We supply service robots to restaurants, where waiters spend much of a shift walking between kitchen and tables.
We want a self-driving delivery robot that carries dishes to a table, waits while they are taken off, and comes back.

1. Volume is 2,000 a year, at a middle price.
2. It carries three trays of 10 kg each, with at least 420 by 360 mm of flat surface. Each takes dishes 170 mm tall. All lie 320 to 1,000 mm above the floor and can be reached from front and rear.
3. With hand tools it can be reset to four trays for low plates, again 10 kg each.
4. It drives along 700 mm aisles and turns round on the spot in them. Height is at most 1,400 mm, mass at most 60 kg.
5. Top speed is 1.2 m/s. It climbs 5 degree ramps and crosses 5 mm floor joints. Fully loaded on a level floor, it stops from top speed within 700 mm.
6. It sees people and 750 mm high table edges ahead in time to stop. Touch anywhere across its front stops the drive. An emergency stop, in reach of a standing adult, works without software.
7. Empty, it does not topple when pushed with 50 N at 1.2 m height.
8. It finds its way by the reflective labels already on our sites' ceilings.
9. It runs 15 hours on a charge and recharges within 8 hours. Our 48 V chargers have two-pin GX16 plugs. Our docks have two contacts, 38 mm apart and 68 mm above the floor.
10. Half a litre spilt on a tray stays there on a level floor. Liquid that falls on the base stays off the electronics. Otherwise the rooms are dry (IP20).
11. It shows orders on a touch screen, speaks, and has a light that is visible from ahead.
12. A fitter can change boards and battery with hand tools.

## Design

Axes: x forward, y left, z up, from the floor midway between the driven wheels.

**Loads that the dining room sets**

1. The worst load is four trays: 40 kg on a 52 kg robot, and about 3 kg for the fourth tray with its carrier and brackets, so 95 kg or 932 N. Up a 5 degree ramp it needs 932 × 0.087 = 81 N, plus about 19 N of rolling drag. Empty, with three trays, it weighs 510 N, which is the case for toppling.

**Trays between two uprights**

2. Tray surfaces lie at 360, 630 and 900 mm. A 180 mm pitch leaves only 180 − 18 = 162 mm under the next tray, too little for 170 mm dishes. The 270 mm pitch leaves 252 mm, and about 245 mm under the bracket screws. Since 3 × 180 = 2 × 270, the top and bottom trays stay put in the four-tray setting. The spare holes for trays at 540 and 720 mm get push-in covers.

3. A single rear mast would close one end and hold each tray as a cantilever. Two side uprights leave both ends open. With the foot of their panels they add about 53 mm on each side of a 425 mm tray, which gives 531 mm overall.

4. The uprights lean back 14 degrees. The head therefore hangs over the rear half of the top tray only; under its front edge 193 mm remain.

5. Each tray lies on two 16 by 12 mm aluminium rails with three cross beams. The top tray's front edge reaches furthest, 275 mm ahead of its brackets. With 10 kg in the middle of that edge, each rail takes 49 N × 275 mm = 13.5 N m. Beside a 5 mm hole its section modulus is 11 × 12²/6 = 264 mm³, so the stress is at most 51 MPa. A load in one corner can double this to 102 MPa, against a yield of about 170 MPa for 6063-T6. The bracket's 4 mm flange takes 49 N × 332 mm = 16.3 N m about its middle, or double from a corner; its stress is still to be worked out.

**Six wheels on an uneven floor**

6. The driven wheels stand at mid-length, 400 mm apart, so the robot turns about its middle and sweeps a circle of about 660 mm. With driven wheels near the rear, the front corners would sweep over 900 mm.

7. Four rigidly mounted castors carry the payload. If the driven wheels' springs carried it, 40 kg would sink the trays by 392 N / 15.3 N/mm = 26 mm. The castors share 932 − 282 = 650 N. If two diagonal ones take it all, each sees 325 N, against a 50 kg rating.

8. Six rigid wheels would lift the driven pair over any hollow, so each driven wheel sits on a sprung arm with 10 mm of travel each way. A 68 N spring, 165 mm from the pivot, presses the wheel, 110 mm from it, with 102 N. Motor and arm weight bring this to about 141 N.

9. The pivot lies 110 mm ahead of the axle and 50 mm high, so each newton of drive adds 50/110 = 0.45 N of tyre load. At friction 0.6 both tyres push 2 × 0.6 × 141/(1 − 0.27) = 233 N, and brake with 2 × 0.6 × 141/(1 + 0.27) = 133 N. A pivot behind the wheel would swap these. Two front castors with 325 N on them need about 210 N to mount a square 5 mm step, so the push matters more.

10. The motors are bought 48 V gearless hub units with 170 mm tyres. The ramp asks 100 N × 0.085 m / 2 = 4.25 N m of each, against 5 rated and 13 peak. At 810 degrees a second they run 1.2 m/s. A gearmotor with a separate wheel bearing would take room beside the battery.

11. Each arm is 18 mm steel. A cap clamps the motor shaft by its flats. The arm swings in two plastic bushes on a 12 mm shoulder screw, held in both cheeks of a forked block. Two dowels set the wheel's toe; the front one sits in a slot, so hole spacing may scatter.

**Frame**

12. A 4 mm steel chassis plate takes castors, arms and battery. Side frames of 3 mm steel arch over the wheels and carry four extruded posts, 40 by 20 mm. At 50 N on the head each post takes 12.5 N over 912 mm. With about 19,000 mm⁴ it bends 2.4 mm, before the top bridge helps.

**Seeing, touching, stopping**

13. The lidar looks out of a groove at 158 mm height. Two depth cameras above it are toed in 30 degrees and pitched up 20. Straight ahead their view rises 1.13 mm per mm, so they see a 750 mm table edge until it is about 0.45 m away. The price is that they see the floor only from about 1.2 m.

14. A hollow rubber bumper closes a contact strip after about 0.3 mm. It leads the trays by only 2.5 mm, so ribs behind it back the skirt against bumper plate and chassis.

15. The stop button has two normally closed contacts. One cuts the motor bridges' supply, the other shorts the windings; neither needs the controller.

16. The ceiling camera sits behind the screen, where no dish covers it.

**Keeping soup off the boards**

17. Each silicone mat is a pan: 500 × 410 × 5 mm holds about a litre. The base cover falls 1 degree to the front, laps over the front cover on foam, and has a gasketed kerb on each side.

**Power and cables**

18. The bought 48 V, 12 Ah pack holds 576 Wh. It stands between the four walls of a steel cradle, under a strap that runs lengthwise. A strap across it, screwed from below, would mean raising the robot for each change of battery. This one has its front end in a slot of the cradle and two screws at its rear foot, 48 mm inside the chassis' edge, where a hex key reaches them from above. Motor leads rise in free loops through grommets. Power and stop lines climb the right upright, data the left.

**Making it at 2,000 a year**

- Shells and trays: moulded ABS, 3 mm walls (side panels 3.5, inner covers 2.5), with ribs and bosses moulded in.
- Chassis, frames and steel brackets: laser cut, mostly bent, zinc plated. Stamping tools would not pay across so many shapes.
- Posts: sawn extrusion, all holes drilled in one jig so that the trays stand level.
- Arms and pivot blocks: shaft seat and fork slot milled, bores for bushes and pin reamed.
- Seals: die-cut foam.
- Bought: motors, castors, battery, sensors, computers, switches, fasteners.

**Putting it together**

- Pivot blocks, arms with motors, castors and springs go onto the chassis; then battery and lidar.
- Side frames, bulkhead, deck and posts follow, then boards and the pre-wired rear plate.
- Front shells and head go on, and the robot is tested while open.
- Side panels, rear skirt, inner covers and head top close it. Upper trays, base cover and lowest tray come last.
- Service: the lowest tray, its carrier and the base cover lift off to bare the base's boards; the head's lie under its upper shell. The battery leaves to the rear, behind skirt and rear plate.

**Check against the brief**

The model lacks the wheel brakes, the wider touch sensing and the fourth tray's set called for below. It shows the robot set for three trays.

- Volume: suits these processes. Price: not costed.
- Trays: sizes met, 10 kg open until the brackets are worked out; 474 by 410 mm flat at the front notch, 193 mm clear at the worst place, 360 to 900 mm high, open at both ends.
- Four-tray setting: met once that set is added and the brackets are shown to hold. The holes are there and the rails carry 10 kg at each level, but the three trays alone would be one short. So every robot is to have a set in its box: a fourth tray with its mat, carrier, brackets, pegs and screws. The middle tray moves to 540 mm, the fourth goes in at 720 mm, and two of the push-in covers close the holes left at 630 mm.
- Aisle and turning: met as drawn, with a little under 20 mm a side while turning; to be checked again with the wider touch sensing. Height 1,256 mm: met. Mass: 52 kg, or 55 kg with four trays, against 60 kg; to be weighed again with wheel brakes and touch sensing.
- Speed and ramp: met. 5 mm joint: 210 N against 233 N, to be tested.
- Stopping: 1.2²/(2 × 133/95) = 0.51 m of braking, which leaves 0.16 s to react. Not shown yet on a level floor: friction 0.6 is assumed, and at 0.45 braking alone takes 0.65 m. Friction and reaction time are to be tested; if they fall short, stronger springs must press the tyres. Down 5 degrees it would need 1.3 m, so the controller keeps to 0.75 m/s on ramps, which are marked on its map.
- Seeing: table edges lie inside the view at 0.7 m; to be tested with people. Low things nearer than 1.2 m are left to lidar and bumper.
- Touch across the front: missed at the edges and higher up. The bumper covers about 465 of 531 mm; the side panels stand outside it, further back. It feels nothing that stays more than 60 mm above the floor. The skirt's corners may give 7 to 12 mm under full push, to be tested. Before release, touch sensing must reach across the whole front, trays included, leave the view of lidar and cameras free, and still let the robot turn within 700 mm.
- Emergency stop: met on the level, with the button 1.25 m up and no software in its loops, though its stopping distance is to be tested; missed on ramps. There is no friction brake, so the robot creeps on a ramp with the button down. Before release, the driven wheels need brakes that hold the loaded robot on a 5 degree ramp without power or software, with at least 81 N × 0.085 m / 2 = 3.4 N m each. Where they fit beside motor and arm is to be worked out.
- Toppling: sideways, with castors turned inward, 510 × 0.14/1.2 = 60 N, met. Fore and aft 510 × 0.152/1.2 = 65 N, less what leaning on the sprung wheels costs, which is to be worked out and tested. It starts to rock at about 30 N.
- Ceiling labels: camera provided, to be tested on site.
- Run time: 576/15 = 38 W mean. Electronics are rated at 29 W together, which leaves 9 W for driving, losses and holding the wheel brakes off. Brakes of this size commonly take about 10 W each while held off, so they must close whenever the robot stands; how much driving 15 hours then allow is to be worked out and tested. Loaded at top speed, the tyres take 19 N × 1.2 m/s = 23 W and the brakes 20 W, so 9 W allow at most a fifth of the time; if your shifts need more, the pack must grow.
- Charging: 12 Ah at 2 A takes 6 h, met if your chargers give 2 A up to the pack's 13 × 4.2 = 54.6 V and the electronics are off. Their 29 W would take 0.6 A and make it 8.6 h, so they must shut down while charging. Plug and dock contacts: met, with a two-pin GX16 socket and contacts 38 mm apart, 68 mm up.
- Spills: half a litre on a tray met. The base is to be tested, above all behind the raised roof, where liquid can collect. IP20: to be tested with the finger probe.
- Screen, voice, light: met, with a 7 inch touch screen, two 5 W speakers and a light strip across the front.
- Service: met with hand tools; boards and battery come out while the robot stands on its wheels.

design.py (build123d, millimetres) builds the pieces and their assembly, and ends with product, the parts list, where each made piece names the folder of its shop programs. Its other words: bodies: what moves as one, the first standing still; joins: how the copies of a body hold; joints: a tree, each at 0 in the pose drawn; stops: copies that meet at the end of a range; rolls: how it runs on the floor; springs: their two ends; order: each copy with the way it comes from, and how far; show: about six seconds of the product at work; along: threaded on before the wire is fixed; carries: the load of its use; yearly: how many are made in a year; spec: the ratings, loads, sizes and flows of such a product; drives: what moves each axis; tools: tool points with their payload; harnesses: wires and cables with their ends, holds and runs, cut to length. Part 1 of 4:

FILE: design.py
"""X is forward, y is the robot's left."""
import math
from functools import cache

from build123d import *


def frame(u0, u1, v0, v1, *radius):
    """Corners of a rectangle, anticlockwise."""
    return [(u0, v0, *radius), (u1, v0, *radius), (u1, v1, *radius), (u0, v1, *radius)]


# ---------------------------------------------------------------- skin
WALL, SEAM = 3, 0.5  # moulded shells, and the gap between two of them
CORNER_R, SMALL_R, ROOT_R = WALL / 2, WALL / 3, WALL / 4  # inside corners: between walls, at thin walls or where more would sink, at bosses and seats
RIM_Y, BAY_Y = 226, 213  # rim of a side panel; face of an inner cover
# Outlines from the side: corners (x, z, radius), anticlockwise from the rear of the foot.
PANEL_RIM = [(-203, 22, 50), (182, 22, 50), (219, 300, 250), (-35, 1120, 75), (-243, 1172, 28), (-88, 368, 110), (-217, 262, 90), (-212, 130, 400)]
PANEL_FACE = [(-142, 44, 35), (132, 44, 35), (156, 300, 200), (-80, 1096, 45), (-207, 1130, 14), (-58, 350, 130), (-156, 252, 70), (-152, 130, 400)]
PANEL_RINGS = [(0, 0, 22), (0.14, 0.36, 35), (0.38, 0.66, 54), (0.68, 0.87, 68), (1, 1, 80)]  # share of the way from rim to face, share of the depth, slope
PANEL_DEPTH, PANEL_TAPER = 40, 0.008  # at the floor; lost with each mm of height
PANEL_WALL = 3.5  # thicker than the other shells, for its long flow
PANEL_GATE_Z, COVER_GATE_Z, GATE_W, GATE_RELIEF = 600, 720, 8, 0.6  # gates on the front rims of side panel and inner cover; the rim opposite is relieved for the vestige
FACET = [(270, 365), (256, 440), (252, 1250)]  # (y, z) of the upright's flat, which runs out into the foot
FACET_SLANT = 0.25  # the crease falls toward the front
BASE_TOP, SKIRT_Z, FALL = 327, 30, math.tan(math.radians(1))  # the top falls 1 degree toward the front
BASE_CROWN = [(-243, 22, 25), (246, 22, 22), (258, 190, 400), (252, BASE_TOP - 252 * FALL, 50), (-170, BASE_TOP + 170 * FALL, 90), (-248, 265, 70), (-253, 150, 400)]  # on the centre line
BASE_EDGE = [*PANEL_RIM[:2], (214, 266, 250), (210, BASE_TOP - 210 * FALL, 10), (-138, BASE_TOP + 138 * FALL, 25), *PANEL_RIM[6:]]  # at the side panels
BASE_STATIONS, FULL_FRONT, FULL_REAR = (0, 60, 115, 160, 197, 228), 5, 3  # sections along y; how square the front and rear are from above
BASE_Y = RIM_Y - SEAM
GROOVE_X, GROOVE_LOW, GROOVE_HIGH = 122, 148, 176  # the lidar's groove: its back, and its floor and ceiling there
TOP_SEAM_X, TOP_LAP, KERB_X, KERB_H = 158, 14, -112, 6  # under the lowest tray the base cover laps over the front cover, and has a kerb on each side
REAR_SEAM = [(-209, 232, 55), (209, 232, 55), (219, 291), (240, 291), (240, 400), (-240, 400), (-240, 291), (-219, 291)]  # (y, z): black above, white below; its sides lean, so that the mould shuts off on them
EYE_X, EYE_T, EYE = 251, 2, frame(-104, 104, 204, 278, 14)  # floor and outline (y, z) of the depth cameras' window
LIGHT_PATH, LIGHT_T = [(205, -223), (251, -172, 120), (256, 0, 3000), (251, 172, 120), (205, 223)], 10
HOOD_X, HOOD = -259.5, frame(-52, 52, 168, 200, 8)
PORT = frame(-50, 50, 108, 164, 8)  # pocket for switch and socket: 17 for fingers round the ring of a GX16 plug
REAR_VENTS, REAR_PINHOLE = [(-200, 222), (200, 222)], (-68, 180)
ARCH_Y, ARCH_Z = 120, 48  # the rear castors swivel under the skirt's corners
TOE_X, TOE_R, TOE_TOP = 250, 80, 60  # the front skirt's foot swells round the castors, and carries the bumper ahead of the trays' corners
BUMPER_Z, BUMPER_H, BUMPER_T, BUMPER_END = 45, 28, 10, 190
BUMPER_WALL, RIBBON_W, RIBBON_T, TAPE = 1.5, 12, 4, 0.1  # hollow, over a contact strip; both are taped on
TOE_RIB_Z, TOE_RIB_END = 37.5, 140  # a rib behind the bumper bears on the bumper plate's wings, and runs out clear of the castors' swivel
EAR_RIBS, EAR_RIB_Y, EAR_RIB_PITCH, EAR_RIB_T, EAR_RIB_GAP = 4, 184, 10, 1.3, 0.5  # in a bump, ribs back each corner of the front skirt on the chassis
EAR_RIB_L, EAR_RIB_LAND, EAR_RIB_TOP = 30, (TOE_TOP + 2, 100), 140  # each has an upright land, and runs out into the wall above it
SIDE_STRIP, SIDE_STRIP_X = [(244, 21, 1), (257, 21, 5), (257, 36), (244, 36)], (-136, 124)  # rubbing strip under each panel: (y, z), and its ends
HEAD_AT, HEAD_SLOPE = (-1, 0, 1185), 16  # front edge of the head's top
HEAD_SEAM, HEAD_DEEP = -46, 100  # below the top
HEAD_LAP = 3  # the lower shell's tongue stands inside the upper one's rim
HEAD_FACE = frame(-212, -16, -166, 166, 12)  # seam round the top's face
HEAD_RIM = [(-254, -225.5, 34), (5, -225.5, 12), (5, 225.5, 12), (-254, 225.5, 34)]
HEAD_TOP = [(-222, -192, 10), (-8, -192, 4), (-8, 192, 4), (-222, 192, 10)]
HEAD_CHIN = [(-200, -222, 12), (-16, -222, 6), (-16, 222, 6), (-200, 222, 12)]
HEAD_RINGS = [(0, 0, 4), (0.05, 0.3, 8), (0.15, 0.56, 18), (0.35, 0.79, 30), (0.66, 0.94, 54), (1, 1, 76)]
TRAY_L, TRAY_W, TRAY_H, TRAY_LIP, MAT_T = 515, 425, 18, 5, 2  # the rim reaches below and above the mat's face
TRAY_NOTCH_W, TRAY_NOTCH_D = 170, 26
TRAY_LOW, TRAY_PITCH, TRAY_PITCH_4 = 360, 270, 180
TRAY_LEVELS = [TRAY_LOW + k * TRAY_PITCH for k in range(3)]
SPARE_LEVELS = [TRAY_LOW + k * TRAY_PITCH_4 for k in (1, 2)]  # the four-tray setting
SCREEN_X, SCREEN_L, SCREEN_W, SCREEN_BACK = -90, 90, 154, -13  # 7 inch panel: middle, lit area, back face
LABEL_X, LABEL_D, LABEL_T = -174, 46, 1.5  # window of the label camera
STOP_X, STOP_FLOOR, STOP_WELL, STOP_TRAVEL = -230, -17.5, 24, 4  # the button stands proud of the top by more than its travel
STOP_GRIP = 36  # half the well's width: room for finger and thumb to twist the button free
STOP_FALL = 10  # degrees below level: the well's floor drains out of its open rear, on a 5 degree ramp too
STOP_D, STOP_HOLE, STOP_COLLAR, STOP_SEAL_T, STOP_SEAL_GAP = 16, 16.2, 29, 1, 0.8  # the nut squeezes the panel seal under the collar by a fifth

# ---------------------------------------------------------------- running gear
WHEEL_D, WHEEL_W, WHEEL_Y = 170, 45, 200
AXLE_Z, AXLE_D, AXLE_FLATS, AXLE_END_Y = WHEEL_D / 2, 16, 13, 146
ARM_Y, ARM_T, SWING = 161, 18, 5.3  # 10 mm up and down at the wheel
# The arm trails from a low pivot: driving presses the tyre down by 0.45 of its push, and braking pulls the body onto its castors.
PIVOT_X, PIVOT_Z, PIVOT_D, BUSH_D, PIVOT_L = 110, 50, 12, 14, 50
BLOCK_L, BLOCK_W, BLOCK_H, BLOCK_WEB, BLOCK_BOLTS, BLOCK_TAP, BLOCK_DOWELS, DOWEL_D, DOWEL_L = 30, PIVOT_L, 50, 15, 35, 15, 18, 6, 12
DOWEL_SLOT_L, DOWEL_SLOT_W = 8, DOWEL_D + 0.03  # the rear dowel places the block; the front one, in a slot of the chassis, only aims it
BLOCK_GAP = ARM_T + 2.4  # the bushes' two flanges, and 0.4 of end float
ARM_FOOT_Z, CAP_BOLTS, CAP_T, CAP_W, CAP_L = 79, 28, 12, 16, 44
ROD_X, ROD_Z, TAIL_LOW, TAIL_HIGH = -55, 33, 54, 64
SPRING_FITTED, SPRING_FREE, SPRING_D, SPRING_WIRE, SPRING_COILS = 50, 70, 22, 2, 6  # active coils; 3.4 N/mm and 68 N as fitted, which puts 141 N on the tyre
SPRING_TOP = TAIL_HIGH + SPRING_FITTED
SPRING_BRACKET_W, SPRING_BRACKET_BOLTS = 28, (-115, -97)
ROD_D, ROD_L, ROD_THREAD, ROD_STUD_D, ROD_STUD = 8, 97, 20, 6, 13
DROOP_BUFFER, BUMP_BUFFER, BUFFER_BORE = (20, 5), (16, 8), ROD_D - 0.1  # diameter and length; they grip the rod, and are captive on it
SLEEVE_D, SLEEVE_WALL, SLEEVE_L = 16, 3.5, 26  # backs the bump buffer
TOMMY_D, TOMMY_Z = 3, 11  # a pin here holds the rod while its nuts are turned
CASTOR_X, CASTOR_Y, CASTOR_D, CASTOR_TRAIL, CASTOR_BOLTS = (-172, 185), 160, 63, 20, 40  # as far out as they can swivel

# ---------------------------------------------------------------- frame
CHASSIS_Z, CHASSIS_T, CHASSIS_X, CHASSIS_LIP = 85, 4, 218, 124
FLOOR_Z = CHASSIS_Z + CHASSIS_T
EAR_X, EAR_Y, EAR_HEEL = CHASSIS_X - 2, 190, 172  # the chassis' ear over a front castor: its tip, and x where its slant meets the side
POST_Y, POST_W, POST_T, POST_PAD, POST_PITCH, POST_ACCESS = 222, 40, 20, 7, 90, 12
FLOAT_D, PANEL_BOSS = 6, 8.4  # the panels' 4.2 screws float 0.9 each way in the metal, for shrinkage and heat
POST_X, POST_LEAN, POST_FOOT, POST_L = 52, 0.25, 193, 928  # x between the posts at the lowest tray; run back for each mm of rise
POST_ANGLE = math.degrees(math.atan(POST_LEAN))
FRAME_T, FRAME_TOP, SHEET = 3, 300, 2
BULKHEAD_BEND_R, SPRING_BRACKET_BEND_R = 3, 7.5  # inside radii in S355: 1.5 thicknesses, and a quarter more from 3 mm
FRAME_Y = POST_Y - FRAME_T
FOOT_BOLT_Z, BRIDGE_BOLT_Z, COVER_SCREW_Z = (206, 288), (1051, 1079), (450, 790, 1010)
DECK_Z, DECK_FRONT, DECK_REAR = 270, 212, -185
DECK_TOP = DECK_Z + SHEET
BULKHEAD_X, BULKHEAD_BOLTS = 100, [(83, 204), (83, 252)]
PROP_Y, PROP_Z = 125, 163  # two pegs of the front cover bear on the bulkhead
DECK_BOLT = (-110, FOOT_BOLT_Z[1])
FRAME_FEET_X, FRAME_FEET_Y = (-146, -110, 110, 146), 200
PANEL_FOOT_X, PANEL_FOOT_Y, PANEL_FOOT_Z, SPACER_Y, SPACER_D, SPACER_L = 128, 232, 120, 206, 6, 5  # the foot bracket's tabs slide on spacers under the chassis
LIP_Y, LIP_Z = (-88, -62, 62, 88), 112  # screws in the chassis' rear lip
NOSE_X, NOSE_W, NOSE_BOLTS = CHASSIS_X + CHASSIS_T, 298, [(185, -24), (185, 24)]  # the plate behind the bumper; it is short enough to be tumbled
NOSE_WING_Y = 106  # outer edge of its wings
SKIRT_SCREWS = [(s * y, z) for s in (1, -1) for y, z in ((116, 110), (140, 110), (96, BUMPER_Z))]
TAB_Y, TAB_Z = 153, 296  # screws in the deck's tabs
BATTERY_X, BATTERY_L, BATTERY_W, BATTERY_H, PAD_T = -28, 246, 150, 74, 6
BATTERY_Z = FLOOR_Z + SHEET
STRAP_TOP = BATTERY_Z + BATTERY_H + PAD_T * 2 / 3 + SHEET  # it squeezes the pad by a third
STRAP_W, STRAP_BOLT_X, STRAP_BOLT_Y = 70, -170, 22  # it runs lengthwise, and its screws are reached from the rear
CRADLE_FOOT_L, CRADLE_BOLT_X, CRADLE_BOLT_Y = 70, 20, 91
LIDAR_X, LIDAR_Z, LIDAR_D, LIDAR_BOLTS, LIDAR_FOOT_X, LIDAR_FOOT_Y = 168, 128, 72, 40, 22, 55
# The two depth cameras look across each other, and up: ahead they see higher than the top tray at the stopping distance, and the floor from 1.2 m.
DEPTH_AT, DEPTH_TOE, DEPTH_PITCH, DEPTH_BOLTS = (204, 66, 214), 30, 20, 32
HANGER_H, HANGER_W, HANGER_FLANGE, HANGER_EDGE = DECK_Z - DEPTH_AT[2], 48, 26, 10
HANGER_KNEE = -HANGER_H * math.tan(math.radians(DEPTH_PITCH))
DECK_NOTCH_X, DECK_NOTCH_Y = 192, 78  # the cameras' cables rise here, clear of the deck's edge
REAR_X, EDGE_BREAK = -CHASSIS_X - SHEET, 0.3  # a fitter draws the rear plate back by its rim
REAR_SCREWS = [(s * y, z) for s in (1, -1) for y, z in ((68, 66), (105, 180))]
SPEAKER_Y, SPEAKER_Z, SPEAKER_BOLTS = 135, 130, 42
PORT_Y, PORT_Z = 21, 136
DOCK_Z, DOCK_X, DOCK_CONTACT_Y, DOCK_SCREW_Y, DOCK_NUT_X, CONTACT_T = 68, -248, 19, 38, -214, 4
DOCK = frame(-47, 47, DOCK_Z - 13, DOCK_Z + 13, 6)
GROMMET_D = 25
DECK_WAYS = {"left motor": (-95, 122), "right motor": (-95, -122), "left rear": (-150, 112), "right rear": (-150, -112), "sensors": (122, -2)}
DOCK_SLOT_X, DOCK_SLOT_W = -196, 40  # open to the rear, through the chassis' lip: the dock wires come and go with the rear plate
STANDOFF_L, PCB_T, PCB_MARGIN = 10, 1.6, 5
# Boards: middle (x, y), length, width
DRIVE_BOARD, POWER_BOARD, CONTROL_BOARD, COMPUTER = (-4, 0, 120, 170), (-128, 0, 84, 130), (122, -82, 80, 100), (110, 78, 72, 100)
INTERFACE_BOARD, SCREEN_BOARD = (-106, -90, 60, 70), (-106, 80, 76, 90)
BRIDGE_Z, BRIDGE_X, CHEEK_X = -96, (-180, -45), -25
BRIDGE_TOP = BRIDGE_Z + FRAME_T
BRIDGE_SCREWS = [(x, y) for x in (-160, -65) for y in (-170, 170)]
HEAD_SCREWS, HEAD_JOINT = [(x, y) for x in (-205, -27) for y in (-165, 165)], -24
SCREEN_BOSS_Y = 95
LABEL_SEAT, LABEL_BOLTS, LABEL_FOOT_X, LABEL_FOOT_Y = (-165, -32.5), 28, -109, 10
LABEL_BODY_H, LENS_D, LENS_HOOD_BORE, LENS_HOOD_WALL, LENS_HOOD_L = 23, 14, 22, 2, 11.2  # the hood presses on the window, and keeps the lamps' glare from the lens
LENS_HOOD_X = (LENS_D - LENS_HOOD_BORE) / 2  # it lies against the lens in front, so that its tall rear wall stands outside the 120 degree view
LAMPS, LAMP_R, LAMP_ARC = 8, 16, 196  # the lamps stand in a horseshoe round the hood
TRAY_SCREW_X, PILLAR_X, RAIL_Y, TRAY_SEAT = 180, 135, 182, 6  # the tray's pads lie this far under the mat's face
TRAY_HOLE, TRAY_SINK = 5, 0.5  # wide holes take up the moulding's shrinkage, and deeper countersinks keep the heads under the mat
TRAY_SCREWS, PILLARS = ([(x, y) for x in (-half, half) for y in (-RAIL_Y, RAIL_Y)] for half in (TRAY_SCREW_X, PILLAR_X))
RAIL_L, RAIL_W, RAIL_H, BEAMS = 440, 16, 12, (-208, 0, 208)
BRACKET_L, BRACKET_W, BRACKET_H, BRACKET_T, BRACKET_BOLTS, BRACKET_DROP = 114, 40, 25, 4, 45, 34
PEG_D, PEG_L, PEG_HOLE, PILLAR_D = 10, 10, 11.5, 12
BRACKET_Y, SEAT_Z = POST_Y - PEG_L, TRAY_LOW - TRAY_SEAT - RAIL_H  # a bracket clamps on its pegs, clear of the cover; underside of the lowest carrier
PILLAR_L = SEAT_Z - WALL - DECK_TOP
GASKET_W, GASKET_T, TAP_DEPTH, LEAD = 4.5, 3, 12, 0.5  # gaskets are squeezed by a third
GASKET_GAP = GASKET_T * 2 / 3
CLINCH = {3: (4.2, 6.3, 1.5), 4: (5.4, 7.9, 2), 5: (6.4, 8.7, 2), 6: (8.7, 11, 4)}  # hardened self-clinching nuts, where the sheet is thinner than the screw: hole, body, height
CONTACT_H, WAVE_T = 18, 0.5
CLEAR = {3: 3.4, 4: 4.5, 5: 5.5, 6: 6.6}  # ISO 273 clearance holes
PITCH = {3: 0.5, 4: 0.7, 5: 0.8, 6: 1, 8: 1.25, 10: 1.5}

X, Y, Z = Vector(1, 0, 0), Vector(0, 1, 0), Vector(0, 0, 1)
SIDES = (1, -1)  # left, right
CUT, KEEP = Mode.SUBTRACT, Mode.INTERSECT
HEAD = Location(HEAD_AT, (0, HEAD_SLOPE, 0))
STOP_SEAT = Location((STOP_X, 0, STOP_FLOOR), (0, -HEAD_SLOPE - STOP_FALL, 0))  # the well's floor, in the head's frame
TOP = Location((0, 0, BASE_TOP), (0, math.degrees(math.atan(FALL)), 0))


# ---------------------------------------------------------------- sketches and features
def level(z):
    return Plane.XY.offset(z)


def side(y):
    return Plane.XZ.offset(-y)


def across(x):
    return Plane.YZ.offset(x)


def rounded_path(corners, inset=0.0, closed=True):
    """Lines and arcs through corners (u, v, radius), moved to their left by inset."""
    spots, turns = [Vector(*c[:2]) for c in corners], []
    for k, spot in enumerate(spots):
        a, b = (spot - spots[k - 1]).normalized(), (spots[(k + 1) % len(spots)] - spot).normalized()
        if not closed and k in (0, len(spots) - 1):
            a = b = b if k == 0 else a
        turn = math.atan2(a.cross(b).Z, a.dot(b))
        left = Z.cross(a + b).normalized()
        spot = spot + left * (inset / math.cos(turn / 2))
        if len(corners[k]) < 3 or abs(turn) < 1e-9:
            turns.append([spot])
            continue
        r = max(corners[k][2] - math.copysign(1, turn) * inset, 0.5)
        run = r * abs(math.tan(turn / 2))
        turns.append([spot - a * run, spot + left * math.copysign(r / math.cos(turn / 2) - r, turn), spot + b * run])
    edges = []
    for k, points in enumerate(turns):
        if len(points) == 3:
            edges.append(Edge.make_three_point_arc(*points))
        if closed or k + 1 < len(turns):
            edges.append(Edge.make_line(points[-1], turns[(k + 1) % len(turns)][0]))
    return edges


def outline(plane, corners, inset=0.0):
    """Sketch: a polygon with round corners, given anticlockwise."""
    return plane * Face(Wire(rounded_path(corners, inset)))


def both_sides(half):
    """Corners of a shape that is symmetric about its first axis, from those below it."""
    return half + [(u, -v, *r) for u, v, *r in reversed(half)]


def band(plane, corners, near, far):
    """Sketch: the strip between two distances to the left of an open path."""
    a, b = rounded_path(corners, near, False), rounded_path(corners, far, False)
    return plane * Face(Wire([*a, Edge.make_line(a[-1] @ 1, b[-1] @ 1), *b, Edge.make_line(b[0] @ 0, a[0] @ 0)]))


def folded(plane, points, t, r=None):
    """Sketch: the section of a sheet of thickness t that lies left of the points, bent with an inside radius of r, or else of t."""
    r = r or t
    turns = [(b[0] - a[0]) * (c[1] - b[1]) - (b[1] - a[1]) * (c[0] - b[0]) for a, b, c in zip(points, points[1:], points[2:])]
    return band(plane, [points[0], *((*p, r + t if turn > 0 else r) for p, turn in zip(points[1:], turns)), points[-1]], 0, t)


def blend(first, second, share):
    return [tuple(a + (b - a) * share for a, b in zip(p, q)) for p, q in zip(first, second)]


def drafted(plane, corners, depth, draft, inset=0.0, mode=Mode.ADD):
    """Feature: an outline drawn out along the plane's normal, narrowing by its draft angle."""
    loft([outline(plane, corners, inset), outline(plane.offset(depth), corners, inset + abs(depth) * math.tan(math.radians(draft)))], ruled=True, mode=mode)


def block(x0, x1, y0, y1, z0, z1, mode=Mode.ADD):
    add(Solid.make_box(abs(x1 - x0), abs(y1 - y0), abs(z1 - z0), Plane((min(x0, x1), min(y0, y1), min(z0, z1)))), mode=mode)


def bosses(places, way, d, length, draft=0.0, mode=Mode.ADD):
    """Feature: round bosses of diameter d at each place, which widen by their draft along way."""
    far = d / 2 + length * math.tan(math.radians(draft))
    planes = [Plane(tuple(p), z_dir=way) for p in places]
    add([Solid.make_cone(d / 2, far, length, p) if draft else Solid.make_cylinder(d / 2, length, p) for p in planes], mode=mode)


def holes(places, way, d, depth, draft=0.0):
    bosses(places, way, d, depth, draft, CUT)


def pilots(places, way, depth, d=3.5):
    """Feature: cored holes, which narrow by 0.6 degrees a side; 3.5 takes a 4.2 tapping screw."""
    holes(places, way, d, depth, -0.6)


def rib(a, b, way, height, tip=1.5):
    """A rib whose free edge runs from a to b; it thickens by 0.75 degrees a side along way."""
    a, b, root = Vector(a), Vector(b), tip / 2 + height * math.tan(math.radians(0.75))
    plane = Plane(a, x_dir=way, z_dir=b - a)
    return Solid.extrude(outline(plane, [(0, -tip / 2), (height, -root), (height, root), (0, tip / 2)]), b - a)


def tapped(places, way, d, depth):
    """Feature: blind tapped holes; the tap drill goes three pitches deeper and ends in its point."""
    core, end = (d - PITCH[d]) / 2, depth + 3 * PITCH[d]
    tool = turned([(0, 0), (d / 2, 0), (d / 2, depth), (core, depth), (core, end), (0, end + 0.6 * core)])
    add([Plane(tuple(p), z_dir=way) * tool for p in places], mode=CUT)


def countersunk(places, way, depth, d=CLEAR[4], sink=0.0):
    """Feature: holes for ISO 10642 M4 screws, whose heads lie sink under the face."""
    rim = 4.5 + sink
    tool = turned([(0, -1), (rim, -1), (rim, 0), (d / 2, rim - d / 2), (d / 2, depth), (0, depth)])
    add([Plane(tuple(p), z_dir=way) * tool for p in places], mode=CUT)


def inside_corners(shell, where):
    """The sharp inside edges of a piece whose middles lie where asked."""
    normals = {}
    for face in shell.faces():
        for edge in face.edges():
            if where(edge @ 0.5):
                normals.setdefault(edge, []).append(face.normal_at(edge @ 0.5))
    return [edge for edge, sides in normals.items() if sides[0].cross(sides[-1]).dot(edge % 0.5) < -0.5]


def round_about(places, way, near, far):
    """Asks whether a point lies between two distances from the axis through one of the places."""
    return lambda p: any(near < (p - Vector(place)).cross(way).length < far for place in places)


def lead_in(place, way, d):
    """Feature: the chamfer at the mouth of a bore."""
    holes([place], way, d + 2 * LEAD, 2 * LEAD, -45)


def turned(profile):
    """A profile (r, z) revolved about z."""
    return Solid.revolve(outline(Plane.XZ, profile), 360, Axis.Z)


def prism(sketch, way, length, mode=Mode.ADD):
    extrude(sketch, length, dir=way, mode=mode)


def post_x(z, which=0):
    """x at height z of the front post (1), the rear post (-1), or midway between them."""
    return POST_X - POST_LEAN * (z - TRAY_LOW) + which * POST_PITCH / 2


def on_posts(heights):
    return [(post_x(z, k), z) for z in heights for k in (-1, 1)]


def bracket_holes(levels):
    return on_posts([z - BRACKET_DROP for z in levels])


def board_holes(board):
    x, y, length, width = board
    return grid(pair(length / 2 - PCB_MARGIN, x), (*pair(width / 2 - PCB_MARGIN, y), *([y] if width > 120 else [])))


def at_x(x, points):
    return [(x, y, z) for y, z in points]


def at_y(y, points):
    return [(x, y, z) for x, z in points]


def at_z(z, points):
    return [(x, y, z) for x, y in points]


def grid(us, vs):
    return [(u, v) for u in us for v in vs]


def pair(half, middle=0):
    return (middle - half, middle + half)


# ---------------------------------------------------------------- skin: outer bodies; with a wall, the room inside them
@cache
def panel_body(wall=0.0):
    with BuildPart() as body:
        rings = []
        for share, depth, slope in PANEL_RINGS:
            y = RIM_Y + depth * PANEL_DEPTH - wall * math.sin(math.radians(slope))
            plane = Plane((0, y, 0), x_dir=X, z_dir=(0, -1, -depth * PANEL_TAPER))
            rings.append(outline(plane, blend(PANEL_RIM, PANEL_FACE, share), wall * math.cos(math.radians(slope))))
        loft(rings)
        facet = [(y - wall, z + 300 * FACET_SLANT) for y, z in (*FACET, (FACET[0][0], FACET[-1][1]))]
        add(Solid.extrude(outline(across(-300), facet), Vector(1, 0, -FACET_SLANT) * 600), mode=CUT)
        drafted(side(RIM_Y - 4), frame(GROOVE_X, 260, GROOVE_LOW + 1, GROOVE_HIGH - 6, 7), -46, -1.5, -wall, CUT)  # end of the lidar's groove
    return body.part


@cache
def base_body(wall=0.0):
    with BuildPart() as body:
        sections = []
        for y in sorted({s * y for y in BASE_STATIONS for s in SIDES}):
            front, rear = (blend(BASE_CROWN, BASE_EDGE, abs(y / RIM_Y) ** n) for n in (FULL_FRONT, FULL_REAR))
            sections.append(outline(side(y), [f if f[0] > 0 else r for f, r in zip(front, rear)], wall))
        loft(sections)
    return body.part


@cache
def head_body(up, wall=0.0):
    """The head above (1) or below (-1) its seam, in the head's own frame: z = 0 is its top."""
    face, depth = (HEAD_TOP, -HEAD_SEAM) if up > 0 else (HEAD_CHIN, HEAD_DEEP + HEAD_SEAM)
    with BuildPart() as body:
        loft([outline(level(HEAD_SEAM + up * (rise * depth - wall * math.sin(math.radians(slope)))), blend(HEAD_RIM, face, share), wall * math.cos(math.radians(slope))) for share, rise, slope in HEAD_RINGS])
    return body.part


TRAY_OUTLINE = both_sides([(-TRAY_L / 2, -TRAY_W / 2, 32), (TRAY_L / 2 - 6, -TRAY_W / 2, 55), (TRAY_L / 2, -TRAY_NOTCH_W / 2, 25), (TRAY_L / 2 - TRAY_NOTCH_D, TRAY_NOTCH_D - TRAY_NOTCH_W / 2, 25)])
TOE = both_sides([(140, 0.2 - BASE_Y), (TOE_X, 2 - BASE_Y, TOE_R)])
CASTORS = grid(CASTOR_X, pair(CASTOR_Y))
CASTOR_HOLES = [p for x, y in CASTORS for p in grid(pair(CASTOR_BOLTS / 2, x), pair(CASTOR_BOLTS / 2, y))]
BLOCK_HOLES = [(PIVOT_X, y) for middle in pair(ARM_Y) for y in pair(BLOCK_BOLTS / 2, middle)]
DOWEL_HOLES, DOWEL_SLOTS = (grid([x], pair(ARM_Y)) for x in pair(BLOCK_DOWELS / 2, PIVOT_X))
SPRING_BRACKET_HOLES = grid(SPRING_BRACKET_BOLTS, pair(ARM_Y))
PANEL_FOOT_SCREWS, SPACER_HOLES = grid(pair(PANEL_FOOT_X), [PANEL_FOOT_Z]), grid(pair(PANEL_FOOT_X), pair(SPACER_Y))
FRAME_HOLES = grid(FRAME_FEET_X, pair(FRAME_FEET_Y))
STRAP_HOLES, CRADLE_HOLES = grid([STRAP_BOLT_X], pair(STRAP_BOLT_Y)), grid(pair(CRADLE_BOLT_X, BATTERY_X), pair(CRADLE_BOLT_Y))
LIDAR_HOLES = grid(pair(LIDAR_BOLTS / 2, LIDAR_X), pair(LIDAR_BOLTS / 2))
LIDAR_FEET = grid(pair(LIDAR_FOOT_X, LIDAR_X), pair(LIDAR_FOOT_Y))
SPEAKER_HOLES = [p for y in pair(SPEAKER_Y) for p in grid(pair(SPEAKER_BOLTS / 2, y), pair(SPEAKER_BOLTS / 2, SPEAKER_Z))]
LIP_HOLES, TAB_HOLES, PROPS = grid(LIP_Y, [LIP_Z]), grid(pair(TAB_Y), [TAB_Z]), grid(pair(PROP_Y), [PROP_Z])
DOCK_CONTACTS, DOCK_SCREWS = grid(pair(DOCK_CONTACT_Y), [DOCK_Z]), grid(pair(DOCK_SCREW_Y), [DOCK_Z])
DECK_STANDOFFS = [p for board in (DRIVE_BOARD, POWER_BOARD, CONTROL_BOARD, COMPUTER) for p in board_holes(board)]
HEAD_STANDOFFS = [p for board in (INTERFACE_BOARD, SCREEN_BOARD) for p in board_holes(board)]
SCREEN_BOSSES, LABEL_FEET = grid([SCREEN_X], pair(SCREEN_BOSS_Y)), grid([LABEL_FOOT_X], pair(LABEL_FOOT_Y))
HANGERS = [Location((DEPTH_AT[0], s * DEPTH_AT[1], DEPTH_AT[2]), (0, 0, -s * DEPTH_TOE)) for s in SIDES]
HANGER_SEAT, HANGER_BOLTS = Rot(0, -DEPTH_PITCH, 0), grid([HANGER_KNEE - HANGER_FLANGE + HANGER_EDGE], pair(DEPTH_BOLTS / 2))
DEPTH_CAMERAS = [p * HANGER_SEAT for p in HANGERS]
HANGER_HOLES = [tuple((p * Pos(bolt)).position)[:2] for p in HANGERS for bolt in HANGER_BOLTS]
LABEL_CAMERA = Location((LABEL_SEAT[0], 0, LABEL_SEAT[1]), (0, -HEAD_SLOPE, 0))  # it looks straight up
CEILING = Location((GROOVE_X, 0, GROOVE_HIGH), (0, -1, 0)) * Pos(-GROOVE_X, 0, 0)
RAIL_HOLES = sorted({x for z in TRAY_LEVELS[1:] + SPARE_LEVELS for x in pair(BRACKET_BOLTS / 2, post_x(z - BRACKET_DROP))})


# ---------------------------------------------------------------- moulded shells
def inside(room, solids, mode=Mode.ADD):
    """Feature: ribs and bosses, which end in the middle of the wall."""
    with BuildPart(mode=Mode.PRIVATE) as parts:
        add(solids)
        add(room, mode=KEEP)
    add(parts.part, mode=mode)


def cones(places, way, d, length, draft=0.75):
    return [Solid.make_cone(d / 2, d / 2 + length * math.tan(math.radians(draft)), length, Plane(p, z_dir=way)) for p in places]


def front_bosses(shell, places):
    """Feature: screw bosses behind the base's front wall, cored down to it."""
    inside(front_body(WALL / 2), cones(places, X, 7.6, 46))
    fillet(inside_corners(shell, round_about(places, X, 3, 5)), ROOT_R)
    inside(front_body(WALL), cones(places, X, 3.5, 46, -0.6), CUT)


def facet_y(z):
    (y0, z0), (y1, z1) = FACET[1:]
    return y0 + (y1 - y0) * (z - z0) / (z1 - z0)


def front_rim_x(z):
    (x0, z0, _), (x1, z1, _) = PANEL_RIM[2:4]
    return x0 + (x1 - x0) * (z - z0) / (z1 - z0)


def gate_relief(rim, way, z):
    """A shallow notch across the front rim at height z, sunk along y in the given way."""
    floor, half = rim + way * GATE_RELIEF, GATE_W / 2 + 3
    corners = [(floor, z - half), (floor, z + half), (floor - way, z + half + 1), (floor - way, z - half - 1)]
    return Solid.extrude(outline(across(front_rim_x(z) - 9), corners), X * 14)


@cache
def make_left_side_panel():
    with BuildPart() as panel:
        add(panel_body())
        add(panel_body(PANEL_WALL), mode=CUT)
        flats = [f for f in panel.faces().filter_by(GeomType.PLANE) if f.normal_at().Y < 0 and f.center().Y > RIM_Y + PANEL_WALL and f.center().Z > FACET[0][1]]
        fillet([e for f in flats for e in f.edges().filter_by(GeomType.BSPLINE)], PANEL_WALL / 2)  # behind the border of the upright's flat
        fillet(inside_corners(panel, lambda p: GROOVE_LOW - 10 < p.Z < GROOVE_HIGH + 10), SMALL_R)
        add(gate_relief(RIM_Y, 1, COVER_GATE_Z), mode=CUT)
        ribs = [rib((-240, 244, z), (240, 244, z), Y, 22) for z in (480, 600, 720, 850, 960)] + [rib((-240, 252, z), (240, 252, z), Y, 14) for z in (95, 215, 320)]
        upper, lower = at_y(POST_Y + POST_PAD, on_posts(COVER_SCREW_Z)), at_y(PANEL_FOOT_Y, PANEL_FOOT_SCREWS)
        inside(panel_body(WALL / 2), ribs)
        walls = [facet_y(z) for _, _, z in upper] + [RIM_Y + PANEL_DEPTH - PANEL_TAPER * z for _, _, z in lower]
        for place, y in zip(upper + lower, walls):
            bosses([place], Y, PANEL_BOSS, y - PANEL_WALL - place[1] + 1, 0.6)
            pilots([place], Y, y - PANEL_WALL - place[1])
        fillet(inside_corners(panel, round_about(upper + lower, Y, 3, 6)), ROOT_R)
    return panel.part


@cache
def make_right_side_panel():
    with BuildPart() as panel:
        mirror(make_left_side_panel(), Plane.XZ)
    return panel.part


COVER_WALL, COVER_RIM_Y, COVER_WELL_Y, COVER_WELL_D, COVER_HEEL = 2.5, RIM_Y - 0.3, POST_Y - 2.5, 10.5, -128


@cache
def cover_body(wall=0.0):
    with BuildPart() as body:
        drafted(side(COVER_RIM_Y + wall), PANEL_RIM, COVER_RIM_Y - BAY_Y, 6, 0.3 + 0.9 * wall)
        fillet(body.faces().sort_by(Axis.Y)[0].edges(), 4 - wall)
    return body.part


@cache
def make_left_inner_cover():
    with BuildPart() as cover:
        add(cover_body())
        add(cover_body(COVER_WALL), mode=CUT)
        prism(outline(side(200), [(-260, 0), (260, 0), *((x, BASE_TOP + SEAM - x * FALL) for x in (260, COVER_HEEL)), (COVER_HEEL, 345), (-260, 345)]), Y, 40, CUT)  # it begins above the base
        add(HEAD * Solid.make_box(400, 40, 100, Plane((-300, 200, -HEAD_DEEP - SEAM))), mode=CUT)  # and ends under the head
        add([rib((post_x(z) - 72, FRAME_Y + 2, z), (post_x(z) + 72, FRAME_Y + 2, z), -Y, 6.5, 1.3) for z in (380, 475, 550, 640, 740, 830, 930)])
        screws = on_posts(COVER_SCREW_Z)
        bosses(at_y(POST_Y, screws), -Y, COVER_WELL_D + 4.5, POST_Y - BAY_Y - 1, 2)
        holes(at_y(COVER_WELL_Y, screws), -Y, COVER_WELL_D, 8, 2)
        fillet(inside_corners(cover, round_about(at_y(0, screws), Y, 4, 9)), SMALL_R)
        add(gate_relief(COVER_RIM_Y, -1, PANEL_GATE_Z), mode=CUT)
        holes(at_y(BAY_Y, screws), Y, CLEAR[5], 12)
        holes(at_y(BAY_Y, bracket_holes(TRAY_LEVELS[1:] + SPARE_LEVELS)), Y, PEG_HOLE, 4)
    return cover.part


@cache
def make_right_inner_cover():
    with BuildPart() as cover:
        mirror(make_left_inner_cover(), Plane.XZ)
    return cover.part


def groove(wall=0.0):
    """The lidar's groove, which opens toward the front by one degree on each face."""
    mouth = GROOVE_X + 160
    corners = [(GROOVE_X, GROOVE_LOW), (mouth, GROOVE_LOW - 160 * FALL), (mouth, GROOVE_HIGH + 160 * FALL), (GROOVE_X, GROOVE_HIGH, 1.5)]
    return Solid.extrude(outline(side(-240), corners, -wall), Y * 480)


def eye_recess(wall=0.0):
    return Solid.make_loft([outline(across(x), EYE, inset).outer_wire() for x, inset in ((EYE_X - wall, -wall), (EYE_X + 12, -wall - 3))], ruled=True)


@cache
def toe_body(wall=0.0):
    with BuildPart() as body:
        prism(outline(level(SKIRT_Z - 12), TOE, wall), Z, TOE_TOP)
        prism(outline(side(-240), [(0, 0), (300, 0), *((x, TOE_TOP + (TOE_X - x) * FALL) for x in (300, 0))], wall), Y, 480, KEEP)
    return body.part


@cache
def front_body(wall=0.0):
    with BuildPart() as body:
        add(base_body(wall))
        add(toe_body(wall))
        add([groove(wall), eye_recess(wall)], mode=CUT)
    return body.part


@cache
def front_shell():
    with BuildPart() as shell:
        add(front_body())
        block(GROOVE_X - WALL - 1, 300, -BASE_Y, BASE_Y, SKIRT_Z, 400, KEEP)
        add(front_body(WALL), mode=CUT)
    return shell.part


LEAD_Y = -50  # the lead of the bumper comes in here
LIDAR_NOTCH = both_sides([(100, -LIDAR_D / 2 - 6.5), (LIDAR_X + LIDAR_D / 2 + 2, -LIDAR_D / 2 - 0.5, LIDAR_D / 2 + 1)])  # its sides lean 3 degrees, so that the mould shuts off on them


def toe_rib():
    plan = outline(level(SKIRT_Z), both_sides([(NOSE_X, -NOSE_WING_Y), (TOE_X, -TOE_RIB_END)]))
    return rib((NOSE_X, -BASE_Y, TOE_RIB_Z), (NOSE_X, BASE_Y, TOE_RIB_Z), X, TOE_X - NOSE_X) & Solid.extrude(plan, Z * BUMPER_H)


def ear_rib(y):
    """An upright rib at y, whose land stands just ahead of the chassis' ear."""
    slant = (EAR_X - EAR_HEEL) / (POST_Y - EAR_Y)
    x = EAR_X + min(EAR_RIB_GAP, EAR_RIB_GAP * math.hypot(1, slant) - slant * (abs(y) - EAR_RIB_T / 2 - EAR_Y))
    low, high = EAR_RIB_LAND
    profile = outline(side(y - WALL), [(x, low), (x + EAR_RIB_L, TOE_TOP), (x + EAR_RIB_L, EAR_RIB_TOP), (x, high)])
    return rib((x, y, SKIRT_Z), (x, y, GROOVE_LOW), X, EAR_RIB_L, EAR_RIB_T) & Solid.extrude(profile, Y * 2 * WALL)


@cache
def make_front_skirt():
    with BuildPart() as skirt:
        add(front_shell())
        block(0, 300, -240, 240, GROOVE_LOW, 400, CUT)
        prism(outline(level(LIDAR_Z), LIDAR_NOTCH), Z, 30, CUT)  # it slides in round the lidar
        front_bosses(skirt, at_x(NOSE_X, SKIRT_SCREWS))
        fillet(inside_corners(skirt, lambda p: p.Z > LIDAR_Z or abs(p.Z - TOE_TOP) < WALL + 1), SMALL_R)  # under the shelf, and both sides of the toe's step
        inside(front_body(WALL / 2), [toe_rib(), *(ear_rib(s * (EAR_RIB_Y + k * EAR_RIB_PITCH)) for s in SIDES for k in range(EAR_RIBS))])
        fillet(inside_corners(skirt, lambda p: abs(p.Z - TOE_RIB_Z) < WALL / 2 and abs(p.Y) < TOE_RIB_END), ROOT_R)
        holes([(230, LEAD_Y, BUMPER_Z)], X, 10, 30)
    return skirt.part


@cache
def make_front_cover():
    with BuildPart() as cover:
        add(front_shell())
        block(0, 300, -240, 240, 0, GROOVE_LOW + SEAM, CUT)
        block(0, TOP_SEAM_X, -240, 240, 250, 400, CUT)
        prism(outline(across(EYE_X - 6), EYE, 5), X, 8, CUT)
        block(100, GROOVE_X + 1, *pair(LIDAR_D / 2 + 1), 0, GROOVE_HIGH - 2, CUT)  # it passes over the lidar
        front_bosses(cover, at_x(DECK_FRONT, TAB_HOLES))
        fillet(inside_corners(cover, lambda p: abs(p.X - EYE_X) < 0.001), ROOT_R)  # the window's seat
        fillet(inside_corners(cover, lambda p: p.X > DECK_FRONT and p.Z < TAB_Z - 10), CORNER_R)
        tip, shoulder, back = BULKHEAD_X - 3, BULKHEAD_X + SHEET + SEAM, GROOVE_X - WALL  # pegs
        bosses(at_x(shoulder, PROPS), X, 9.5, back - shoulder + 1, 0.75)
        bosses(at_x(tip, PROPS), X, 5.6, shoulder - tip, 3)
        pilots(at_x(tip, PROPS), X, back - tip, 3.2)
        fillet(inside_corners(cover, round_about(at_x(0, PROPS), X, 4, 6)), ROOT_R)
    return cover.part


def tray_seats(wall=0.0):
    return cones(at_z(SEAT_Z - wall, PILLARS), -Z, 20 - 2 * wall, 24 + wall, 6)


ROOF_X, ROOF_H, LAP_X = 14 - PILLAR_X, GASKET_GAP + WALL, TOP_SEAM_X + TOP_LAP  # the roof rises just ahead of the rear tray seats


@cache
def top_body(wall=0.0):
    roof = [(ROOF_X - 10, -10), (LAP_X + 25, -10), (LAP_X + 10, ROOF_H), (ROOF_X + ROOF_H, ROOF_H, 6)]  # spills run off it, over the front cover
    with BuildPart() as body:
        add(base_body(wall))
        prism(TOP * outline(side(-POST_Y), roof, wall), Y, 2 * POST_Y)
        fillet(inside_corners(body, lambda p: abs(p.X - ROOF_X) < WALL and abs(p.Y) < BAY_Y), CORNER_R + wall)  # the foot of the roof's rear slope
        add(tray_seats(wall))
    return body.part


@cache
def make_base_cover():
    with BuildPart() as cover:
        add(top_body())
        block(-300, LAP_X, -BASE_Y, BASE_Y, 200, 400, KEEP)
        prism(outline(across(-300), REAR_SEAM, SEAM), X, 600, KEEP)
        add(top_body(WALL), mode=CUT)
        for s in SIDES:
            block(COVER_HEEL - SEAM, 300, s * (BAY_Y - SEAM), s * 240, 300, 400, CUT)  # it lifts out between the uprights, and bares the boards and the fuse
        add([TOP * rib((KERB_X, y, ROOF_H + KERB_H), (LAP_X - 1, y, ROOF_H + KERB_H), -Z, KERB_H + 1) for y in pair(BAY_Y - GASKET_GAP - 0.8)])
        add([rib((x, -170, 320 - x * FALL), (x, 170, 320 - x * FALL), Z, 10) for x in (-20, 64, 150)])
        fillet(inside_corners(cover, round_about(at_z(0, PILLARS), Z, 5, 13)), SMALL_R)
        holes(at_z(SEAT_Z, PILLARS), -Z, CLEAR[5], WALL)
    return cover.part


LAP_GASKET, KERB_GASKET = frame(-4, 4, *pair(BAY_Y - 1), 1), frame(KERB_X, LAP_X - 1, *pair(KERB_H / 2), 1)


@cache
def foam_strip(*corners):
    with BuildPart() as gasket:
        prism(outline(Plane.XY, corners), Z, GASKET_T)
    return gasket.part


def make_lap_gasket():
    return foam_strip(*LAP_GASKET)


def make_kerb_gasket():
    return foam_strip(*KERB_GASKET)


def hood(wall=0.0):
    return Solid.make_loft([outline(across(x), HOOD, inset).outer_wire() for x, inset in ((HOOD_X + wall, wall + 2), (HOOD_X + 16 + wall, wall - 2))], ruled=True)


def port_pocket(wall=0.0):
    return Solid.make_loft([outline(across(x), PORT, inset).outer_wire() for x, inset in ((REAR_X - SEAM, 1.5 - wall), (-256, -wall))], ruled=True)


@cache
def rear_body(wall=0.0):
    with BuildPart() as body:
        add(base_body(wall))
        add(hood(wall))
        thin = wall * 2 / 3
        add(Pos(thin, 0, 0) * port_pocket(thin), mode=CUT)
        add(cones(at_x(REAR_X - 2 + thin, REAR_SCREWS), -X, 9 + 2 * thin, 40, 1), mode=CUT)
    return body.part


@cache
def make_rear_skirt():
    edge = [(ARCH_Y - 10, SKIRT_Z, 20), (ARCH_Y + 10, ARCH_Z, 20), (BASE_Y, ARCH_Z), (BASE_Y, 300)]
    with BuildPart() as skirt:
        add(rear_body())
        prism(outline(across(-300), edge + [(-y, *rest) for y, *rest in reversed(edge)]), X, 300, KEEP)
        prism(outline(across(-300), REAR_SEAM), X, 600, CUT)
        add(rear_body(WALL), mode=CUT)
        prism(outline(across(REAR_X - 1), PORT, -3), X, 6, CUT)  # the pocket is open to the rear plate
        prism(outline(across(-260), DOCK, -SEAM), X, 30, CUT)
        fillet(inside_corners(skirt, round_about(at_x(0, REAR_SCREWS), X, 6, 8)), SMALL_R)
        fillet(inside_corners(skirt, round_about(at_x(0, REAR_SCREWS), X, 4, 5)), SMALL_R / 2)  # clear of the screws' heads
        fillet(inside_corners(skirt, lambda p: abs(p.Y) < ARCH_Y / 2), CORNER_R)  # hood and pocket
        holes(at_x(REAR_X, REAR_SCREWS), -X, CLEAR[4], 4)
        add([Solid.make_box(25, 36, 3.5, Plane((-260, y - 18, SPEAKER_Z - 14 + 8 * k))) for y in pair(SPEAKER_Y) for k in range(4)], mode=CUT)  # speaker slots
        for y, z in REAR_VENTS:
            drafted(across(-240), frame(*pair(8, y), *pair(2, z), 1.5), 30, 1, mode=CUT)
        holes(at_x(-260, [REAR_PINHOLE]), X, 4, 20)
    return skirt.part


def round_toe(section, end, mode=Mode.ADD):
    """Feature: a section (out from the toe, up from the bumper's middle), swept round the toe and back to x = end."""
    path = Pos(0, 0, BUMPER_Z) * Wire(rounded_path(TOE, -TAPE, False))
    with BuildPart(mode=Mode.PRIVATE) as strip:
        sweep(outline(Plane(path @ 0, (path % 0).cross(Z), -(path % 0)), section), path)
        block(end, 300, -250, 250, 0, 100, KEEP)
    add(strip.part, mode=mode)


def bulb(wall=0.0):
    r = BUMPER_T - TAPE - wall
    return both_sides([(-wall, -r - 1), (r, -r, r - 0.5)])


@cache
def make_bumper():
    with BuildPart() as bumper:
        round_toe(bulb(), BUMPER_END)
        round_toe(frame(0, BUMPER_WALL, *pair(BUMPER_H / 2)), BUMPER_END)
        round_toe(bulb(BUMPER_WALL), BUMPER_END + BUMPER_WALL, CUT)
        round_toe(both_sides([(RIBBON_T + 0.3, -0.7), (BUMPER_T - 1, -1)]), BUMPER_END + 6)  # the thin wall gives, and this rib closes the strip
    return bumper.part


@cache
def make_contact_strip():
    with BuildPart() as strip:
        round_toe(frame(0, RIBBON_T, *pair(RIBBON_W / 2)), BUMPER_END + 4)
    return strip.part


@cache
def make_side_strip():
    rear, front = SIDE_STRIP_X
    with BuildPart() as sample:
        prism(outline(Plane.YZ, SIDE_STRIP), X, 10)
        add(panel_body(), mode=CUT)
    with BuildPart() as strip:
        extrude(sample.faces().sort_by(Axis.X)[0], (front - rear) / 2, both=True)
    return strip.part


@cache
def make_light_guide():
    with BuildPart() as guide:
        prism(band(Plane.XY, LIGHT_PATH, 0.5, 0.5 + LIGHT_T), -Z, LIGHT_T)
    return guide.part


@cache
def make_led_strip():
    with BuildPart() as strip:
        prism(band(level(-1), LIGHT_PATH, 0.5 + LIGHT_T, 2.5 + LIGHT_T), -Z, 8)
    return strip.part


@cache
def make_depth_window():
    with BuildPart() as window:
        prism(outline(across(EYE_X), EYE, SEAM), X, EYE_T)
    return window.part


@cache
def make_label_window():
    with BuildPart() as window:
        bosses([(0, 0, 0)], -Z, LABEL_D - 0.5, LABEL_T)
    return window.part


@cache
def make_lens_hood():
    with BuildPart() as tube:
        add(ring(LENS_HOOD_BORE, LENS_HOOD_BORE + 2 * LENS_HOOD_WALL, 2 * LENS_HOOD_L))
        split(bisect_by=Plane(Location((0, 0, LENS_HOOD_L), (0, HEAD_SLOPE, 0))), keep=Keep.BOTTOM)
    return tube.part


@cache
def crown_body(wall=0.0):
    with BuildPart() as body:
        add(head_body(1, wall))
        well = both_sides([(-280, -STOP_GRIP - 5), (STOP_X + STOP_WELL, -STOP_GRIP, 18)])
        with BuildPart(mode=CUT) as room:  # the stop button sits in a well, which is open to the rear and falls that way
            drafted(level(HEAD_SEAM), well, 1 - HEAD_SEAM, -3, -wall)
            split(bisect_by=Plane(STOP_SEAT).offset(-wall), keep=Keep.TOP)
            fillet(room.faces().filter_by(Plane(STOP_SEAT)).edges().sort_by(Axis.X)[1:], CORNER_R + wall)
    return body.part


@cache
def head_rebate():
    with BuildPart() as room:
        drafted(level(HEAD_SEAM), HEAD_RIM, HEAD_LAP + SEAM, 3, 1.3)
    return room.part

@cache
def make_upper_head_shell():
    lit = frame(*pair(SCREEN_L / 2, SCREEN_X), *pair(SCREEN_W / 2), 3)
    with BuildPart() as shell:
        add(crown_body())
        add(crown_body(WALL), mode=CUT)
        fillet(inside_corners(shell, lambda p: p.Z < -WALL), CORNER_R)  # under the stop button's well
        fillet(inside_corners(shell, lambda p: p.Z > -WALL), SMALL_R)
        add(head_rebate(), mode=CUT)
        prism(outline(level(-SEAM), HEAD_FACE) - outline(level(-SEAM), HEAD_FACE, 1.2), Z, 1, CUT)
        drafted(level(-0.5), lit, 1.7, 60, -13)  # raised bezel
        drafted(level(-2), lit, 4, -45, -1, CUT)
        prism(outline(level(-5), lit, -1), Z, 3, CUT)
        holes([(LABEL_X, 0, -LABEL_T)], Z, LABEL_D, 3)
        add(STOP_SEAT * Pos(0, 0, -4) * (Solid.make_cylinder(STOP_HOLE / 2, 5) - Solid.make_box(2, 20, 5, Plane((7.5, -10, 0)))), mode=CUT)  # 16 mm panel hole with a flat
        holes([(LABEL_X, 0, -5)], Z, LABEL_D - 6, 5)
        bosses(at_z(HEAD_JOINT, HEAD_SCREWS), Z, 7.6, -HEAD_JOINT - 2, 0.75)
        pilots(at_z(HEAD_JOINT, HEAD_SCREWS), Z, -HEAD_JOINT - WALL)
        bosses(at_z(SCREEN_BACK, SCREEN_BOSSES), Z, 6, -SCREEN_BACK - 2, 0.75)
        pilots(at_z(SCREEN_BACK, SCREEN_BOSSES), Z, -SCREEN_BACK - WALL, 2.4)
        fillet(inside_corners(shell, lambda p: p.Z < -WALL / 2 and round_about(at_z(0, HEAD_SCREWS + SCREEN_BOSSES), Z, 2.5, 5)(p)), ROOT_R)
    return shell.part


WAY_TOP, WAY_DRAFT = -87, 4  # the halves of the mould shut on each other along the ways' edges


def bridge_ways():
    """Where the bridge and the cables enter the head"""
    ways = [frame(BRIDGE_X[0] - 1, CHEEK_X + 2, *pair(8, y)) for y in pair(POST_Y)]
    return [Solid.make_loft([outline(level(z), way, inset).outer_wire() for z, inset in ((WAY_TOP, 0), (WAY_TOP - 20, -20 * math.tan(math.radians(WAY_DRAFT))))], ruled=True) for way in ways]


@cache
def make_lower_head_shell():
    with BuildPart() as shell:
        add(head_body(-1))
        add(head_body(-1, WALL), mode=CUT)
        block(-300, 20, -240, 240, HEAD_SEAM - SEAM, 0, CUT)  # shadow gap: the shells meet at their bosses
        with BuildPart():
            drafted(level(HEAD_SEAM - SEAM), HEAD_RIM, HEAD_LAP + SEAM, 3, 1.55)
            drafted(level(HEAD_SEAM - SEAM), HEAD_RIM, HEAD_LAP + SEAM, -1, WALL - 0.1, CUT)
        add(cones(at_z(HEAD_JOINT, HEAD_SCREWS), -Z, 13, HEAD_DEEP + HEAD_JOINT - 2, 1))  # screw wells
        add(cones(at_z(HEAD_JOINT - 2.5, HEAD_SCREWS), -Z, 9, 80, 1), mode=CUT)
        holes(at_z(HEAD_JOINT, HEAD_SCREWS), -Z, 4.6, 4)
        bosses(at_z(BRIDGE_Z, BRIDGE_SCREWS), -Z, 14, 2, 5)
        countersunk(at_z(-HEAD_DEEP, BRIDGE_SCREWS), Z, 5)
        add(bridge_ways(), mode=CUT)
        for y in pair(POST_Y - 4):
            drafted(level(WAY_TOP), frame(BRIDGE_X[0] - 1, CHEEK_X + 2, *pair(4.3, y)), HEAD_SEAM + HEAD_LAP + 1 - WAY_TOP, -0.55, mode=CUT)  # the bridge's cheeks slide down here
    return shell.part


@cache
def make_tray():
    floor, under = -MAT_T, -MAT_T - WALL
    with BuildPart() as tray:
        drafted(level(-TRAY_H), TRAY_OUTLINE, TRAY_H + TRAY_LIP, 3)
        drafted(level(floor), TRAY_OUTLINE, MAT_T + TRAY_LIP, -3, 3.8, CUT)
        drafted(level(-TRAY_H), TRAY_OUTLINE, TRAY_H + under, 3, 2.6, CUT)
        fillet(inside_corners(tray, lambda p: p.Z < 0), CORNER_R)
        clear = RAIL_W / 2 + 1  # ribs stand between rails and beams, and pads rest on these
        add([rib((x, clear - RAIL_Y, -14), (x, RAIL_Y - clear, -14), Z, 10) for x in (-236, -156, -104, -52, 52, 104, 156)])
        add([rib((a + clear, y, -13), (b - clear, y, -13), Z, 9) for a, b in zip(BEAMS, BEAMS[1:]) for y in (-120, -60, 0, 60, 120)])
        bosses(at_z(-TRAY_SEAT, TRAY_SCREWS + grid((-110, -40, 40, 110), pair(RAIL_Y)) + grid(BEAMS, (-120, -40, 40, 120))), Z, 14, 2, 5)
        countersunk(at_z(floor, TRAY_SCREWS), -Z, 6, TRAY_HOLE, TRAY_SINK)
    return tray.part


@cache
def make_tray_mat():
    with BuildPart() as mat:
        prism(outline(level(-MAT_T), TRAY_OUTLINE, 4.2), Z, MAT_T + TRAY_LIP)
        fillet(mat.faces().sort_by(Axis.Z)[0].edges(), CORNER_R)
        drafted(Plane.XY, TRAY_OUTLINE, TRAY_LIP, -20, 7.5, CUT)  # a pan that holds a litre
    return mat.part


BLANK_L, BLANK_W, BLANK_T, NAIL_L, NAIL_GAP = POST_PITCH + 32, 18, 3, 7, 1.5


def nail_notches():
    """Room for a fingernail under each end of a blanking cover."""
    root = BLANK_L / 2 - NAIL_L
    notch = Solid.extrude(outline(side(-12), [(root - 1, 0), (root + 12, 0), (root + 11, -NAIL_GAP), (root, -NAIL_GAP)]), Y * 24)
    return [notch, Rot(0, 0, 180) * notch]


@cache
def make_blanking_cover():
    with BuildPart() as cover:
        drafted(Plane.XY, frame(*pair(BLANK_L / 2), *pair(BLANK_W / 2), 5), -BLANK_T, 5)
        add(nail_notches(), mode=CUT)
        pegs, r = at_z(0, grid(pair(POST_PITCH / 2), [0])), PEG_HOLE / 2
        add([Pos(p) * turned([(r - 1.6, 0), (r + 0.15, 0), (r + 0.1, COVER_WALL), (r + 0.3, COVER_WALL + 0.3), (r - 0.5, 5.5), (r - 1.5, 5.5)]) for p in pegs])  # tight in their holes, and barbed
    return cover.part


@cache
def make_dock_block():
    with BuildPart() as dock:
        drafted(across(REAR_X), DOCK, DOCK_X - REAR_X, 1)
        drafted(across(REAR_X), DOCK, DOCK_X - REAR_X + 2.5, 1, 2.2, CUT)
        fillet(inside_corners(dock, lambda p: p.X < REAR_X), SMALL_R)
        fillet(dock.faces().sort_by(Axis.X)[0].edges(), SMALL_R)
        add([rib((DOCK_X - 2, -33, z), (DOCK_X - 2, 33, z), X, 2.5) for z in pair(CONTACT_H / 2 + 1.2, DOCK_Z)])  # keep the contacts from turning
        bosses(at_x(DOCK_NUT_X - WAVE_T, DOCK_CONTACTS), -X, 9, DOCK_NUT_X - DOCK_X - 1, 0.75)  # sleeves through the rear plate
        pilots(at_x(DOCK_NUT_X, DOCK_CONTACTS), -X, DOCK_NUT_X - DOCK_X, 5.1)
        bosses(at_x(REAR_X, DOCK_SCREWS), -X, 7.6, REAR_X - DOCK_X - 1, 0.75)
        pilots(at_x(REAR_X, DOCK_SCREWS), -X, REAR_X - DOCK_X - 2.5)
        fillet(inside_corners(dock, round_about(at_x(0, DOCK_CONTACTS + DOCK_SCREWS), X, 3, 5.5)), ROOT_R)
    return dock.part
